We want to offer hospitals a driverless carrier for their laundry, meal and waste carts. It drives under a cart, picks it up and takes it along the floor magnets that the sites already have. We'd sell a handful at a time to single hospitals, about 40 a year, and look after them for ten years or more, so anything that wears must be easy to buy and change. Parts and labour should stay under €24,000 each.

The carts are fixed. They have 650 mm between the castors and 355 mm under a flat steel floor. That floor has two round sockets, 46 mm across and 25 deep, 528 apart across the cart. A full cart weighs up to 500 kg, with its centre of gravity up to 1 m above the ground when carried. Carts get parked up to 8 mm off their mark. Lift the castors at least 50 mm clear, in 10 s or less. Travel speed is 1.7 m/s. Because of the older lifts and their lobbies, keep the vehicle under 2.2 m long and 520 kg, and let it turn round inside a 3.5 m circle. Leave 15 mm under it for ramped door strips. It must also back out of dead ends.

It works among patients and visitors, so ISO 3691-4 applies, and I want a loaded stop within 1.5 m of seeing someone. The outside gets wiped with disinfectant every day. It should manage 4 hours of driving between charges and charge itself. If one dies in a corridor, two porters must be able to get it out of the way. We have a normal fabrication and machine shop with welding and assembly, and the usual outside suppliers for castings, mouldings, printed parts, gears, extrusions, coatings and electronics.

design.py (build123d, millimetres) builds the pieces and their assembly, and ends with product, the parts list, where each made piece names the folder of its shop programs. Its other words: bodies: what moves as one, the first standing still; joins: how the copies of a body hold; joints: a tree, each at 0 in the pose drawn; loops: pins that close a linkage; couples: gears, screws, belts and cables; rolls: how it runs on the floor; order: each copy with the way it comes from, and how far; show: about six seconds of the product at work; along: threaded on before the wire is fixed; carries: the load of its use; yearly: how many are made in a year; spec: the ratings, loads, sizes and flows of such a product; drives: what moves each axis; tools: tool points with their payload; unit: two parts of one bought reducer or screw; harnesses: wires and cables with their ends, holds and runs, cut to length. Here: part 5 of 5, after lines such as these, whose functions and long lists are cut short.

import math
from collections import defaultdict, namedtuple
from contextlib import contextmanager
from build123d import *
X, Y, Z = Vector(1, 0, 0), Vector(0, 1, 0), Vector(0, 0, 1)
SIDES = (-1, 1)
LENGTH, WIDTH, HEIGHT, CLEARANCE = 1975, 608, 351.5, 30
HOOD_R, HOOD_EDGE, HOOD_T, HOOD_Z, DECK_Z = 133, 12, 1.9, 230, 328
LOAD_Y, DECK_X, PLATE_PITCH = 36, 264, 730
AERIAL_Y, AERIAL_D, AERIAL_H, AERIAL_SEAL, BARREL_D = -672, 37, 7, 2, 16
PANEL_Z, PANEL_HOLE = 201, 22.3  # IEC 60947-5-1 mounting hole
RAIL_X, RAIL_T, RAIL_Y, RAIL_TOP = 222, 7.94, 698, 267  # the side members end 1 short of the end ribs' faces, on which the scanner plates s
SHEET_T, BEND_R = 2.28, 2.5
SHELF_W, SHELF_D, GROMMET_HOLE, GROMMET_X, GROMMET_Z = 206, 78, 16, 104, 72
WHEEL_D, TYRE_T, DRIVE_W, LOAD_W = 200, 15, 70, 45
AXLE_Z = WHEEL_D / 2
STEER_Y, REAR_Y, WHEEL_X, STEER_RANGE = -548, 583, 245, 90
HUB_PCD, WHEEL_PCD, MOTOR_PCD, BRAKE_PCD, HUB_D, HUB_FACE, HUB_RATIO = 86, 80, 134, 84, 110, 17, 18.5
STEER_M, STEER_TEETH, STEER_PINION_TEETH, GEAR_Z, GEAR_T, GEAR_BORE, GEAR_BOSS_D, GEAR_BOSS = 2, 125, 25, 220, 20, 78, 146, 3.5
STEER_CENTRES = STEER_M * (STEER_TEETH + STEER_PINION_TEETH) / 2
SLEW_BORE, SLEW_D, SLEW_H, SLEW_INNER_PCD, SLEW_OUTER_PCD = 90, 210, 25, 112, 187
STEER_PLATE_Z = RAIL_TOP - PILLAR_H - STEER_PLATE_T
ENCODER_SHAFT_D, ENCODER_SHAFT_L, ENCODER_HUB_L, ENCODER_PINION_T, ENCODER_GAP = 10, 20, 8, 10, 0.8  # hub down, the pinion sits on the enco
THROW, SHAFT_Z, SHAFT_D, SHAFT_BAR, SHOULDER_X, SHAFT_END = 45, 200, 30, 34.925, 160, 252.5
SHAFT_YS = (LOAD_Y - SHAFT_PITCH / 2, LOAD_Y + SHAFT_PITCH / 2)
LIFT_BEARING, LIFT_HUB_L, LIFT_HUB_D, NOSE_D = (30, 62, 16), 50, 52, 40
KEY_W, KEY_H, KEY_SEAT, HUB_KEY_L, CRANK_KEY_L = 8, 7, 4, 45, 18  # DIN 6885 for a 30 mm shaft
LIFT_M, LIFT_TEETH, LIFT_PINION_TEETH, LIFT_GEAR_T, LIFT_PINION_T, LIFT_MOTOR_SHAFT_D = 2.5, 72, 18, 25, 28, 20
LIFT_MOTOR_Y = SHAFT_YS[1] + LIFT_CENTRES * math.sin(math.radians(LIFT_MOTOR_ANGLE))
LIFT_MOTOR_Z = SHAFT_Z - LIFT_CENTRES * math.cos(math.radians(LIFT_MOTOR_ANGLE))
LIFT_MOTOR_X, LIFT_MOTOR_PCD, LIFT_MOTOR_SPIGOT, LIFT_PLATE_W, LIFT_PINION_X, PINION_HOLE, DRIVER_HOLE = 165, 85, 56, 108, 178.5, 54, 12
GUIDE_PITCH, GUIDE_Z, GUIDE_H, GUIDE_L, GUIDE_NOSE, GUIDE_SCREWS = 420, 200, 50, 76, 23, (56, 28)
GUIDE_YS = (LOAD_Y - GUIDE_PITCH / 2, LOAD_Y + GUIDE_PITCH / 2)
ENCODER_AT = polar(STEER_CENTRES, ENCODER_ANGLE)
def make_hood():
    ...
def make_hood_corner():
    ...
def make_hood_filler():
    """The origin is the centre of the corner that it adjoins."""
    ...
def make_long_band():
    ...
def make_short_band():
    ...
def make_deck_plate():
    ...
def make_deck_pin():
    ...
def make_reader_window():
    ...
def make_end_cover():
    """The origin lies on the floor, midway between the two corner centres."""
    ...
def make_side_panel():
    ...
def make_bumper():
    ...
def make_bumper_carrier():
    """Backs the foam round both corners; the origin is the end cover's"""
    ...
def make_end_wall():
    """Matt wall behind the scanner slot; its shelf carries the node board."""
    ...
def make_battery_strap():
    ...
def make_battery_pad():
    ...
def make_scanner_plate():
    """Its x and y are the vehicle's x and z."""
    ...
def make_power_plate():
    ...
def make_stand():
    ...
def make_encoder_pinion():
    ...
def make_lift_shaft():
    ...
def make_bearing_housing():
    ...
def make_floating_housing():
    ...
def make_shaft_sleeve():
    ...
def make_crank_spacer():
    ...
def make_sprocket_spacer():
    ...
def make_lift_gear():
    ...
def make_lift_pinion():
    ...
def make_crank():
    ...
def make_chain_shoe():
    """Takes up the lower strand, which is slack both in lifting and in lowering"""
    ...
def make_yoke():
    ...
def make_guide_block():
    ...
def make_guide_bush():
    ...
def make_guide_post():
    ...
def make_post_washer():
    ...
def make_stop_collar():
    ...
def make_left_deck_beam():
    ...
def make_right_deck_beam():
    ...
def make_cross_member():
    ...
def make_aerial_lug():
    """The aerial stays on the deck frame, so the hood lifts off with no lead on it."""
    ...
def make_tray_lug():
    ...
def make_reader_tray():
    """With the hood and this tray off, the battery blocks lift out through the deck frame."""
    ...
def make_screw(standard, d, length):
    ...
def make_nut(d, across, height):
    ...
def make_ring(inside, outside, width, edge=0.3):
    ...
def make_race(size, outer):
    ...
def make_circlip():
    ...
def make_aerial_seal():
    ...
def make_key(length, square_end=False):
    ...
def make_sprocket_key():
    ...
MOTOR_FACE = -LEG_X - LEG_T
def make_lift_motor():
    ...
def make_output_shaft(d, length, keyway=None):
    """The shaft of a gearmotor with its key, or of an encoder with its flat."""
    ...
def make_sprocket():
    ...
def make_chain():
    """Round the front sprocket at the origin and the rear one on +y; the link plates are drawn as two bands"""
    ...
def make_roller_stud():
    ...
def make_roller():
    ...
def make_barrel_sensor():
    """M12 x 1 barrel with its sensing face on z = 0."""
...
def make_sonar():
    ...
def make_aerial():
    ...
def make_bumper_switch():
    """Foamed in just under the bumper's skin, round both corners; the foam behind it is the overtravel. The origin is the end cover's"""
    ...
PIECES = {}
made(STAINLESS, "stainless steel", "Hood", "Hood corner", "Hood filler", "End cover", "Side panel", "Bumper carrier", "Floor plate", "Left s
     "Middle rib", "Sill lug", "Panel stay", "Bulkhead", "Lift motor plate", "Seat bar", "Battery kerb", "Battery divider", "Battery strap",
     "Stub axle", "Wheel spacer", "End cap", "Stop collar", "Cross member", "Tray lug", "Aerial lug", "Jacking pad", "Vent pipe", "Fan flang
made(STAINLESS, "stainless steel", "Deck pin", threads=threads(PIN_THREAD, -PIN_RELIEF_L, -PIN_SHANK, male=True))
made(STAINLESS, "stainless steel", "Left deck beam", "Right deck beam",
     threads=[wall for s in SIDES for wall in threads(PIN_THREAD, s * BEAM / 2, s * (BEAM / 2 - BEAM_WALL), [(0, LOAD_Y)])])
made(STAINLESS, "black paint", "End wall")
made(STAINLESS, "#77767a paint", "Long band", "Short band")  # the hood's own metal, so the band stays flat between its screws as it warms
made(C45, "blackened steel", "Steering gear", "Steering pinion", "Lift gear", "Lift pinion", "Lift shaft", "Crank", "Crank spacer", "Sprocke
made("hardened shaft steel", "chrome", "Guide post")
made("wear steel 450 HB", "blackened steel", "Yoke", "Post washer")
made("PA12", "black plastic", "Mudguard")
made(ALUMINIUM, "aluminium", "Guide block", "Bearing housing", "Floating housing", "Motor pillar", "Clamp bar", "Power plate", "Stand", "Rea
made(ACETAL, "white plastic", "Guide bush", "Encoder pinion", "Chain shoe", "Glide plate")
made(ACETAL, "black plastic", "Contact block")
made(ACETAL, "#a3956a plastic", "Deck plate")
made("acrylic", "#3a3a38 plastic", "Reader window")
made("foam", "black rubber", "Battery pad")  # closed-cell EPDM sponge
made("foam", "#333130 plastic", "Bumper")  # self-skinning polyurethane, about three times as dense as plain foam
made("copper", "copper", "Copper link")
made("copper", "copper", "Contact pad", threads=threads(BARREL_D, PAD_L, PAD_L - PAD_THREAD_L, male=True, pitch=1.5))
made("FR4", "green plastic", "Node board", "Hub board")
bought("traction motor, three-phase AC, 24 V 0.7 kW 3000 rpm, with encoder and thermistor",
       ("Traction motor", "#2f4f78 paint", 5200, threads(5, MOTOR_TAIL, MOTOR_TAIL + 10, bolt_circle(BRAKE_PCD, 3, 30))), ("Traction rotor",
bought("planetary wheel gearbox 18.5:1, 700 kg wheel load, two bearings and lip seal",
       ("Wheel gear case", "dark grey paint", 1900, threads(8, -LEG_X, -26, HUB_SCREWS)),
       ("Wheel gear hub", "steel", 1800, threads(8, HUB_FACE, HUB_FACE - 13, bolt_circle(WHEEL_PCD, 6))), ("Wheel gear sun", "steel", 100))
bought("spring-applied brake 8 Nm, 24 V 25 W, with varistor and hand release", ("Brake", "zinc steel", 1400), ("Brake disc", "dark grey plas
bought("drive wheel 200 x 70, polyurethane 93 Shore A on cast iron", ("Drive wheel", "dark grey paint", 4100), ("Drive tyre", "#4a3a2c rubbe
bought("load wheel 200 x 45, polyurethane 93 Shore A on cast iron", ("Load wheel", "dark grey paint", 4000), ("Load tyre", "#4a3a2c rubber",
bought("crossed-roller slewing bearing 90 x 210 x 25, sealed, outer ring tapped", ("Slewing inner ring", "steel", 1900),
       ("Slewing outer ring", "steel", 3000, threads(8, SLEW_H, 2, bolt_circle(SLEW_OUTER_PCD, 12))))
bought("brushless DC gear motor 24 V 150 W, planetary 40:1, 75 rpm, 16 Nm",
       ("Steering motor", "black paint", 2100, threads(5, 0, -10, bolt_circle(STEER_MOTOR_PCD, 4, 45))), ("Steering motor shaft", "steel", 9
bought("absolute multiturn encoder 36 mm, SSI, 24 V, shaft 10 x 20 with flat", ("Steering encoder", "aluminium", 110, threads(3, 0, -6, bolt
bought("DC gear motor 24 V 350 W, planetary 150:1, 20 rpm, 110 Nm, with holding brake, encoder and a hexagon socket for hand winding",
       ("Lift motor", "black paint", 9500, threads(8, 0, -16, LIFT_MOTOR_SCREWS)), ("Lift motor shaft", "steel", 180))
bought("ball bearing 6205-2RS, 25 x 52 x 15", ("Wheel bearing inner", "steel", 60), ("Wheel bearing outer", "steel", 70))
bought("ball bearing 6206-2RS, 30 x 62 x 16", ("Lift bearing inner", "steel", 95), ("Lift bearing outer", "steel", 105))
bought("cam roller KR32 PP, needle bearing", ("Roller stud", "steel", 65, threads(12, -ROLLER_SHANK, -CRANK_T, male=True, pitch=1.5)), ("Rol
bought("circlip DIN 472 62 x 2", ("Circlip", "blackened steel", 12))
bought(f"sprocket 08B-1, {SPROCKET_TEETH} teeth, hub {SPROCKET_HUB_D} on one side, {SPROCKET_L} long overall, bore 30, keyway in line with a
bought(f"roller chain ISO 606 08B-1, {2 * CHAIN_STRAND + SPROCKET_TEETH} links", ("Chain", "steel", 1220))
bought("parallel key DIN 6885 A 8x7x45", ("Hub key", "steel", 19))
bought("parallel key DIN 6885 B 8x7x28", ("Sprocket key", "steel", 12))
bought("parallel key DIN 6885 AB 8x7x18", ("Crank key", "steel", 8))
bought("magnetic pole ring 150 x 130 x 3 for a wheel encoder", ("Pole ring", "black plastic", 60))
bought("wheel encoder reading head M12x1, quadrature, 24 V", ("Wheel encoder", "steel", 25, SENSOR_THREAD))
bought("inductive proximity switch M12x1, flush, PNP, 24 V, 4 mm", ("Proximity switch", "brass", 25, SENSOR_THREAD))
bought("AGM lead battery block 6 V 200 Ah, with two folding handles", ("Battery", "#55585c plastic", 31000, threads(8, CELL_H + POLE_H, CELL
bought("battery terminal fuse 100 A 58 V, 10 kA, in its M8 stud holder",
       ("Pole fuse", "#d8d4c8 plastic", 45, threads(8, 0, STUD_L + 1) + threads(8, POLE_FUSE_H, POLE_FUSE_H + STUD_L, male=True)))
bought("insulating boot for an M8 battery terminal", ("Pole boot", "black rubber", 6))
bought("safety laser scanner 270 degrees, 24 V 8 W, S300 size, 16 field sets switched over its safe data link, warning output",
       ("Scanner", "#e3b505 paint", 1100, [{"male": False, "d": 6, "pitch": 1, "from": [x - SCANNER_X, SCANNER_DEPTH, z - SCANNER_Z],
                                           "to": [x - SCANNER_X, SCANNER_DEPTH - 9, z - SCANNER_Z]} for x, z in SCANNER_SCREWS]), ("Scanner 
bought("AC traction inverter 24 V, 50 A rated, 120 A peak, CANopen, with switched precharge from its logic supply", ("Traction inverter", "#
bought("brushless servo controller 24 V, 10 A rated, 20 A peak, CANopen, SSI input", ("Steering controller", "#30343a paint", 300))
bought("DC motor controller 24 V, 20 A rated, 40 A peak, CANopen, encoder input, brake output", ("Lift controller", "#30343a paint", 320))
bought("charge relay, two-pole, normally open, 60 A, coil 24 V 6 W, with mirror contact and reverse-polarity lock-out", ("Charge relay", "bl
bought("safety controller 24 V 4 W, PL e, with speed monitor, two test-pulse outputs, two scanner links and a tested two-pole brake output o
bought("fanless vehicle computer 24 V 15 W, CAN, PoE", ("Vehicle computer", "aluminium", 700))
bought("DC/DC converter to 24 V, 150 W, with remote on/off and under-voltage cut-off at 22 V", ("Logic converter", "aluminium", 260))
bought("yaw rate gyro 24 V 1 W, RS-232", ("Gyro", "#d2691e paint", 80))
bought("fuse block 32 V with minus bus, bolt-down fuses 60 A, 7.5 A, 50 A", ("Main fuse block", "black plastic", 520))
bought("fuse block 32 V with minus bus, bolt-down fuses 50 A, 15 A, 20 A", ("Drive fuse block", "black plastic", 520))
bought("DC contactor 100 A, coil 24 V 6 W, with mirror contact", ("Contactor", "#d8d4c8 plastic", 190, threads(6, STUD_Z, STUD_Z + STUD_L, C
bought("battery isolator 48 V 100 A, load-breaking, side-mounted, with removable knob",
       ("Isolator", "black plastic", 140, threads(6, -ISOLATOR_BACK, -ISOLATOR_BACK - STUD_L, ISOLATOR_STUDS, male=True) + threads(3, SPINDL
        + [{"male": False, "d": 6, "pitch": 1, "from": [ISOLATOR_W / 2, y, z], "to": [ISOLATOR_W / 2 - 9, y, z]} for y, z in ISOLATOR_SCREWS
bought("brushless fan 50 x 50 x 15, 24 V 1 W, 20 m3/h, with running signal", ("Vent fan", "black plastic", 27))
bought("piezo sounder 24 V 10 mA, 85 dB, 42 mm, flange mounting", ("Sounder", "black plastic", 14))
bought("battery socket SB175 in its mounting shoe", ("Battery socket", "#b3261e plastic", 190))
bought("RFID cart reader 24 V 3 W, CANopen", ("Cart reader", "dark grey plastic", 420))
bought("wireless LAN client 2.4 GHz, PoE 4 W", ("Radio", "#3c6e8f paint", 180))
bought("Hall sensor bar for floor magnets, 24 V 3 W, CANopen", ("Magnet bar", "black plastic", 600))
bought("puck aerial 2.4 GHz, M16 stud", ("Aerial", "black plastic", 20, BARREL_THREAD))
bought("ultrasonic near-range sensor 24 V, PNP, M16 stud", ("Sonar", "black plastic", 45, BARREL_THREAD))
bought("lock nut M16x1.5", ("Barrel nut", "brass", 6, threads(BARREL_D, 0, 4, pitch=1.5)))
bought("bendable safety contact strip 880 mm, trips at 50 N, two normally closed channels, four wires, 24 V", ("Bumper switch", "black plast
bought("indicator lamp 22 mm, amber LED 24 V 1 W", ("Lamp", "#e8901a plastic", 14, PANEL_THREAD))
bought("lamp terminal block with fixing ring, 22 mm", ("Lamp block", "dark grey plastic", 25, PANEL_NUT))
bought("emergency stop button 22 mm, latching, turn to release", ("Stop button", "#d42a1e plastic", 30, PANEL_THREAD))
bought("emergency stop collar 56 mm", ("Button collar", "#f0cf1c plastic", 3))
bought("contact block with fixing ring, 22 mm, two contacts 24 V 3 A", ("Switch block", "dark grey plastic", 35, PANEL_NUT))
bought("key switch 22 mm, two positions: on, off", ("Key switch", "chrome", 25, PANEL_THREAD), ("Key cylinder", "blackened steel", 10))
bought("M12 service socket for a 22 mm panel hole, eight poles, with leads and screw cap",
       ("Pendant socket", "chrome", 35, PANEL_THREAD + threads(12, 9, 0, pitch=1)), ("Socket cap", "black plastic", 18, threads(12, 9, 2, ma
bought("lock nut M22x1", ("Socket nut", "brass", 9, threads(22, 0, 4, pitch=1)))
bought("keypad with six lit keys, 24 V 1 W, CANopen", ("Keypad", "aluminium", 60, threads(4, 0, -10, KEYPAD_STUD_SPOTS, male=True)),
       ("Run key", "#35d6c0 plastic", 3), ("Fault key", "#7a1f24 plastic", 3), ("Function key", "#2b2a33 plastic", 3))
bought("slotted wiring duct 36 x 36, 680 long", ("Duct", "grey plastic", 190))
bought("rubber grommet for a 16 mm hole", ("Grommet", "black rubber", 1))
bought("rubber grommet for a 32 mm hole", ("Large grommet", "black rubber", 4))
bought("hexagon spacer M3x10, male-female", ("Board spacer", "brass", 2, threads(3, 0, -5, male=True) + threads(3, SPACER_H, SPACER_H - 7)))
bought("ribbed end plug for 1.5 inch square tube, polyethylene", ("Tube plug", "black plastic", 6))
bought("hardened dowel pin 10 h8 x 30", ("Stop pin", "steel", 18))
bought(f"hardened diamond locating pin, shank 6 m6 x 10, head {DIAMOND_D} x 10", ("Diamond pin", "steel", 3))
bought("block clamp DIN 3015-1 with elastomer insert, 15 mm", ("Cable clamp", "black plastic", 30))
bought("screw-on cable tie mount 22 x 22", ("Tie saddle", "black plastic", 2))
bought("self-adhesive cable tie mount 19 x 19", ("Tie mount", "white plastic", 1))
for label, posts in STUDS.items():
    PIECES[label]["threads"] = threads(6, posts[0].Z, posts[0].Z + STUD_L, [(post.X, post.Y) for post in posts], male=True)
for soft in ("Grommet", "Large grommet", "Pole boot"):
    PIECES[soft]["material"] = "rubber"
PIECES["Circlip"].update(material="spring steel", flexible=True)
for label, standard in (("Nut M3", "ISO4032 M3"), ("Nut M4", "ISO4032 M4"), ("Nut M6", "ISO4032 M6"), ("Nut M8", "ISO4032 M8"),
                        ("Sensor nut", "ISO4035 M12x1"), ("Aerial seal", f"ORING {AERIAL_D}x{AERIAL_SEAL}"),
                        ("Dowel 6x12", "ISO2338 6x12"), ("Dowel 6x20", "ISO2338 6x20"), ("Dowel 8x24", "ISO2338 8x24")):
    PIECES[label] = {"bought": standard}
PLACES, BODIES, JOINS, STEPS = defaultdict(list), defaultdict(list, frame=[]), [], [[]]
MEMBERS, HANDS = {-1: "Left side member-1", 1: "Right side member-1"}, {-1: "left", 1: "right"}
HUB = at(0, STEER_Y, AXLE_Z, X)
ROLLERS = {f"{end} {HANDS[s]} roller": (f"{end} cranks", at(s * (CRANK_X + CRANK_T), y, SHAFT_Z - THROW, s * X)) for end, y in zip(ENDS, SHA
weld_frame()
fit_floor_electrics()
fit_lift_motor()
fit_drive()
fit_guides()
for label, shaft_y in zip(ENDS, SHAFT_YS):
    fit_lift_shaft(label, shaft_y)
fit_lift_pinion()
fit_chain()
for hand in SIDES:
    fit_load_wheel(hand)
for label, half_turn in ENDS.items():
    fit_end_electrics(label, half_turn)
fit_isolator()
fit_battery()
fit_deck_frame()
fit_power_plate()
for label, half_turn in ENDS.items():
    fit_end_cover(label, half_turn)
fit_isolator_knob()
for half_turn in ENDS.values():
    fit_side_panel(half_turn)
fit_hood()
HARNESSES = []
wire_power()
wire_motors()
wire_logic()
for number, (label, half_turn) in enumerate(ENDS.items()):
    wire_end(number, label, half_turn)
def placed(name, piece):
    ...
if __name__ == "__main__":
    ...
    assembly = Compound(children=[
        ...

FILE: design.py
        *placed("Encoder shaft", make_output_shaft(ENCODER_SHAFT_D, ENCODER_SHAFT_L)),  # Encoder shaft
        *placed("Sunk screw M3x12", make_screw("ISO10642", 3, 12)),  # Sunk screw M3x12
        *placed("Encoder pinion", make_encoder_pinion()),  # Encoder pinion
        *placed("Set screw M4x10", make_screw("ISO4026", 4, 10)),  # Set screw M4x10
        *placed("Cap screw M8x75", make_screw("ISO4762", 8, 75)),  # Cap screw M8x75
        *placed("Proximity switch", make_barrel_sensor()),  # Proximity switch
        *placed("Dowel 8x24", make_ring(0, 8, 24)),  # Dowel 8x24
        *placed("Guide block", make_guide_block()),  # Guide block
        *placed("Guide bush", make_guide_bush()),  # Guide bush
        *placed("Cap screw M4x10", make_screw("ISO4762", 4, 10)),  # Cap screw M4x10
        *placed("Lift shaft", make_lift_shaft()),  # Lift shaft
        *placed("Shaft sleeve", make_shaft_sleeve()),  # Shaft sleeve
        *placed("Lift bearing inner", make_race(LIFT_BEARING, False)),  # Lift bearing inner
        *placed("Lift bearing outer", make_race(LIFT_BEARING, True)),  # Lift bearing outer
        *placed("Bearing housing", make_bearing_housing()),  # Bearing housing
        *placed("Floating housing", make_floating_housing()),  # Floating housing
        *placed("Circlip", make_circlip()),  # Circlip
        *placed("Hub key", make_key(HUB_KEY_L)),  # Hub key
        *placed("Sprocket", make_sprocket()),  # Sprocket
        *placed("Sprocket key", make_sprocket_key()),  # Sprocket key
        *placed("Sprocket spacer", make_sprocket_spacer()),  # Sprocket spacer
        *placed("Crank spacer", make_crank_spacer()),  # Crank spacer
        *placed("Crank key", make_key(CRANK_KEY_L, True)),  # Crank key
        *placed("Crank", make_crank()),  # Crank
        *placed("Lift gear", make_lift_gear()),  # Lift gear
        *placed("Lift motor", make_lift_motor()),  # Lift motor
        *placed("Lift motor shaft", make_output_shaft(LIFT_MOTOR_SHAFT_D, 50, "lift_pinion")),  # Lift motor shaft
        *placed("Lift pinion", make_lift_pinion()),  # Lift pinion
        *placed("Chain", make_chain()),  # Chain
        *placed("Chain shoe", make_chain_shoe()),  # Chain shoe
        *placed("End wall", make_end_wall()),  # End wall
        *placed("Nut M3", make_nut(3, 5.5, 2.4)),  # Nut M3
        *placed("Sounder", make_sounder()),  # Sounder
        *placed("Button screw M5x8", make_screw("ISO7380", 5, 8)),  # Button screw M5x8
        *placed("Grommet", make_grommet(GROMMET_HOLE, SHEET_T)),  # Grommet
        *placed("Node board", make_node_board()),  # Node board
        *placed("Scanner plate", make_scanner_plate()),  # Scanner plate
        *placed("Scanner", make_scanner()),  # Scanner
        *placed("Scanner optics", make_scanner_optics()),  # Scanner optics
        *placed("Cap screw M6x16", make_screw("ISO4762", 6, 16)),  # Cap screw M6x16
        *placed("Battery", make_battery()),  # Battery
        *placed("Battery strap", make_battery_strap()),  # Battery strap
        *placed("Battery pad", make_battery_pad()),  # Battery pad
        *placed("Nut M8", make_nut(8, 13, 6.8)),  # Nut M8
        *placed("Pole fuse", make_pole_fuse()),  # Pole fuse
        *placed("Pole boot", make_pole_boot()),  # Pole boot
        *placed("Left deck beam", make_left_deck_beam()),  # Left deck beam
        *placed("Right deck beam", make_right_deck_beam()),  # Right deck beam
        *placed("Cross member", make_cross_member()),  # Cross member
        *placed("Tray lug", make_tray_lug()),  # Tray lug
        *placed("Aerial lug", make_aerial_lug()),  # Aerial lug
        *placed("Aerial seal", make_aerial_seal()),  # Aerial seal
        *placed("Yoke", make_yoke()),  # Yoke
        *placed("Guide post", make_guide_post()),  # Guide post
        *placed("Cap screw M10x25", make_screw("ISO4762", 10, 25)),  # Cap screw M10x25
        *placed("Post washer", make_post_washer()),  # Post washer
        *placed("Cap screw M10x30", make_screw("ISO4762", 10, 30)),  # Cap screw M10x30
        *placed("Tube plug", make_tube_plug()),  # Tube plug
        *placed("Reader tray", make_reader_tray()),  # Reader tray
        *placed("Cart reader", make_module("Cart reader")),  # Cart reader
        *placed("Cap screw M5x10", make_screw("ISO4762", 5, 10)),  # Cap screw M5x10
        *placed("Radio", make_module("Radio")),  # Radio
        *placed("Roller stud", make_roller_stud()),  # Roller stud
        *placed("Roller", make_roller()),  # Roller
        *placed("Stop collar", make_stop_collar()),  # Stop collar
        *placed("Stand", make_stand()),  # Stand
        *placed("Set screw M6x20", make_screw("ISO4026", 6, 20)),  # Set screw M6x20
        *placed("Sunk screw M6x16", make_screw("ISO10642", 6, 16)),  # Sunk screw M6x16
        *placed("Power plate", make_power_plate()),  # Power plate
        *placed("Main fuse block", make_module("Main fuse block")),  # Main fuse block
        *placed("Drive fuse block", make_module("Drive fuse block")),  # Drive fuse block
        *placed("Lift controller", make_module("Lift controller")),  # Lift controller
        *placed("Battery socket", make_module("Battery socket")),  # Battery socket
        *placed("Contactor", make_contactor()),  # Contactor
        *placed("Copper link", make_copper_link()),  # Copper link
        *placed("Isolator", make_isolator()),  # Isolator
        *placed("Isolator knob", make_isolator_knob()),  # Isolator knob
        *placed("End cover", make_end_cover()),  # End cover
        *placed("Button collar", make_ring(PANEL_HOLE, 56, COLLAR_T)),  # Button collar
        *placed("Lamp", make_lamp()),  # Lamp
        *placed("Lamp block", make_switch_block()),  # Lamp block
        *placed("Stop button", make_stop_button()),  # Stop button
        *placed("Switch block", make_switch_block()),  # Switch block
        *placed("Key switch", make_key_switch()),  # Key switch
        *placed("Key cylinder", make_key_cylinder()),  # Key cylinder
        *placed("Pendant socket", make_pendant_socket()),  # Pendant socket
        *placed("Socket cap", make_socket_cap()),  # Socket cap
        *placed("Socket nut", make_nut(22, 27, 4)),  # Socket nut
        *placed("Keypad", make_keypad()),  # Keypad
        *placed("Run key", make_keycap()),  # Run key
        *placed("Fault key", make_keycap()),  # Fault key
        *placed("Function key", make_keycap()),  # Function key
        *placed("Nut M4", make_nut(4, 7, 3.2)),  # Nut M4
        *placed("Sonar", make_sonar()),  # Sonar
        *placed("Barrel nut", make_nut(BARREL_D, 20, 4)),  # Barrel nut
        *placed("Button screw M6x10", make_screw("ISO7380", 6, 10)),  # Button screw M6x10
        *placed("Bumper carrier", make_bumper_carrier()),  # Bumper carrier
        *placed("Bumper switch", make_bumper_switch()),  # Bumper switch
        *placed("Bumper", make_bumper()),  # Bumper
        *placed("Cap screw M5x6", make_screw("ISO4762", 5, 6)),  # Cap screw M5x6
        *placed("Side panel", make_side_panel()),  # Side panel
        *placed("Button screw M4x10", make_screw("ISO7380", 4, 10)),  # Button screw M4x10
        *placed("Sunk screw M4x12", make_screw("ISO10642", 4, 12)),  # Sunk screw M4x12
        *placed("Hood", make_hood()),  # Hood
        *placed("Hood corner", make_hood_corner()),  # Hood corner
        *placed("Hood filler", make_hood_filler()),  # Hood filler
        *placed("Reader window", make_reader_window()),  # Reader window
        *placed("Aerial", make_aerial()),  # Aerial
        *placed("Long band", make_long_band()),  # Long band
        *placed("Short band", make_short_band()),  # Short band
        *placed("Sunk screw M3x5", make_screw("ISO10642", 3, 5)),  # Sunk screw M3x5
        *placed("Deck plate", make_deck_plate()),  # Deck plate
        *placed("Deck pin", make_deck_pin()),  # Deck pin
    ])


def hinge(name, body, point, axis, on_body="frame", **more):
    return {"name": name, "type": "hinge", "on": on_body, "moves": body, "at": tuple(point), "axis": tuple(axis), **more}


product = {
    "name": "Hospital cart transport AGV",
    "yearly": 40,

    "pieces": PIECES,
    "bodies": BODIES,
    "joins": JOINS,
    "joints": [
        hinge("steering", "steering", (0, STEER_Y, RAIL_TOP - SLEW_H / 2), Z, range=[-STEER_RANGE, STEER_RANGE]),
        hinge("traction", "drive wheel", HUB.position, X, "steering"),
        hinge("traction rotor", "traction rotor", (MOTOR_FACE, STEER_Y, AXLE_Z), X, "steering"),
        hinge("steering pinion", "steering pinion", (STEER_CENTRES, STEER_Y, STEER_PLATE_Z), Z),
        hinge("encoder pinion", "encoder pinion", (ENCODER_AT[0], STEER_Y + ENCODER_AT[1], STEER_PLATE_Z), Z),
        *[hinge(f"{HANDS[s]} wheel", f"{HANDS[s]} wheel", (s * (WHEEL_X + LOAD_W / 2), REAR_Y, AXLE_Z), X) for s in SIDES],
        hinge("lift", "rear cranks", (0, SHAFT_YS[1], SHAFT_Z), -X, range=[0, 180]),
        hinge("front cranks", "front cranks", (0, SHAFT_YS[0], SHAFT_Z), -X),
        hinge("lift pinion", "lift pinion", (-LIFT_MOTOR_X, LIFT_MOTOR_Y, LIFT_MOTOR_Z), -X),
        *[hinge(name, name, place.position, X, cranks) for name, (cranks, place) in ROLLERS.items()],
        {"name": "deck", "type": "slide", "on": "frame", "moves": "deck", "at": [DECK_X, GUIDE_YS[1], GUIDE_Z + GUIDE_H / 2], "axis": [0, 0, 1], "range": [0, 2 * THROW]},
    ],
    "loops": [{"between": ["deck", "rear right roller"], "type": "slot", "at": [DECK_X, SHAFT_YS[1], SHAFT_Z - THROW], "axis": [1, 0, 0], "along": [0, 1, 0]}],
    "couples": [
        {"follows": "traction rotor", "drive": "traction", "ratio": HUB_RATIO, "between": ["Wheel gear sun-1", "Wheel gear hub-1"], "unit": True},
        {"follows": "steering pinion", "drive": "steering", "ratio": -STEER_TEETH / STEER_PINION_TEETH, "between": ["Steering pinion-1", "Steering gear-1"]},
        {"follows": "encoder pinion", "drive": "steering", "ratio": -STEER_TEETH / STEER_PINION_TEETH, "between": ["Encoder pinion-1", "Steering gear-1"]},
        {"follows": "lift pinion", "drive": "lift", "ratio": -LIFT_TEETH / LIFT_PINION_TEETH, "between": ["Lift pinion-1", "Lift gear-1"]},
        {"follows": "front cranks", "drive": "lift", "between": ["Sprocket-1", "Sprocket-2"], "belt": "Chain-1"},
    ],
    "drives": [
        {"joint": "traction", "by": ["Traction motor-1", "Traction rotor-1"], "rated": 37, "peak": 95, "speed": 974, "brake": True},  # 1.7 m/s
        {"joint": "steering", "by": ["Steering motor-1", "Steering motor shaft-1"], "rated": 75, "peak": 150, "speed": 90},
        {"joint": "lift", "by": ["Lift motor-1", "Lift motor shaft-1"], "rated": 400, "peak": 600, "speed": 30, "brake": True},  # 90 mm in 6 s
    ],
    "rolls": {"along": [0, -1, 0], "wheels": [["traction", "Drive tyre-1"], ["left wheel", "Load tyre-1"], ["right wheel", "Load tyre-2"]], "driven_by": "traction"},
    # The load's centre; the cart rests on the four deck plates and not on the hood
    "tools": [{"on": "Hood-1", "at": [0, LOAD_Y, DECK_Z], "payload_kg": 500}],
    "carries": [{"on": [f"Deck plate-{k}" for k in range(1, 5)], "newtons": 4905}],
    "harnesses": HARNESSES,
    "order": STEPS[0],
    "show": [
        {"move": {"traction": 360}, "seconds": 1.3},
        {"move": {"lift": 180}, "seconds": 1.5},
        {"move": {"steering": 60}, "seconds": 0.6},
        {"move": {"steering": -60}, "seconds": 0.8},
        {"move": {"steering": 0}, "seconds": 0.5},
        {"move": {"traction": 0}, "seconds": 1.3},
        {"move": {"lift": 0}, "seconds": 1.5},
    ],
    "spec": {"size": [WIDTH, LENGTH, HEIGHT], "grams": 470000, "volts": 24, "watts": 700,
             "work": [{"drive": "lift", "by": "motor", "out": "deck", "travel": 2 * THROW, "newtons": 4905, "rated": 400000}]},
}
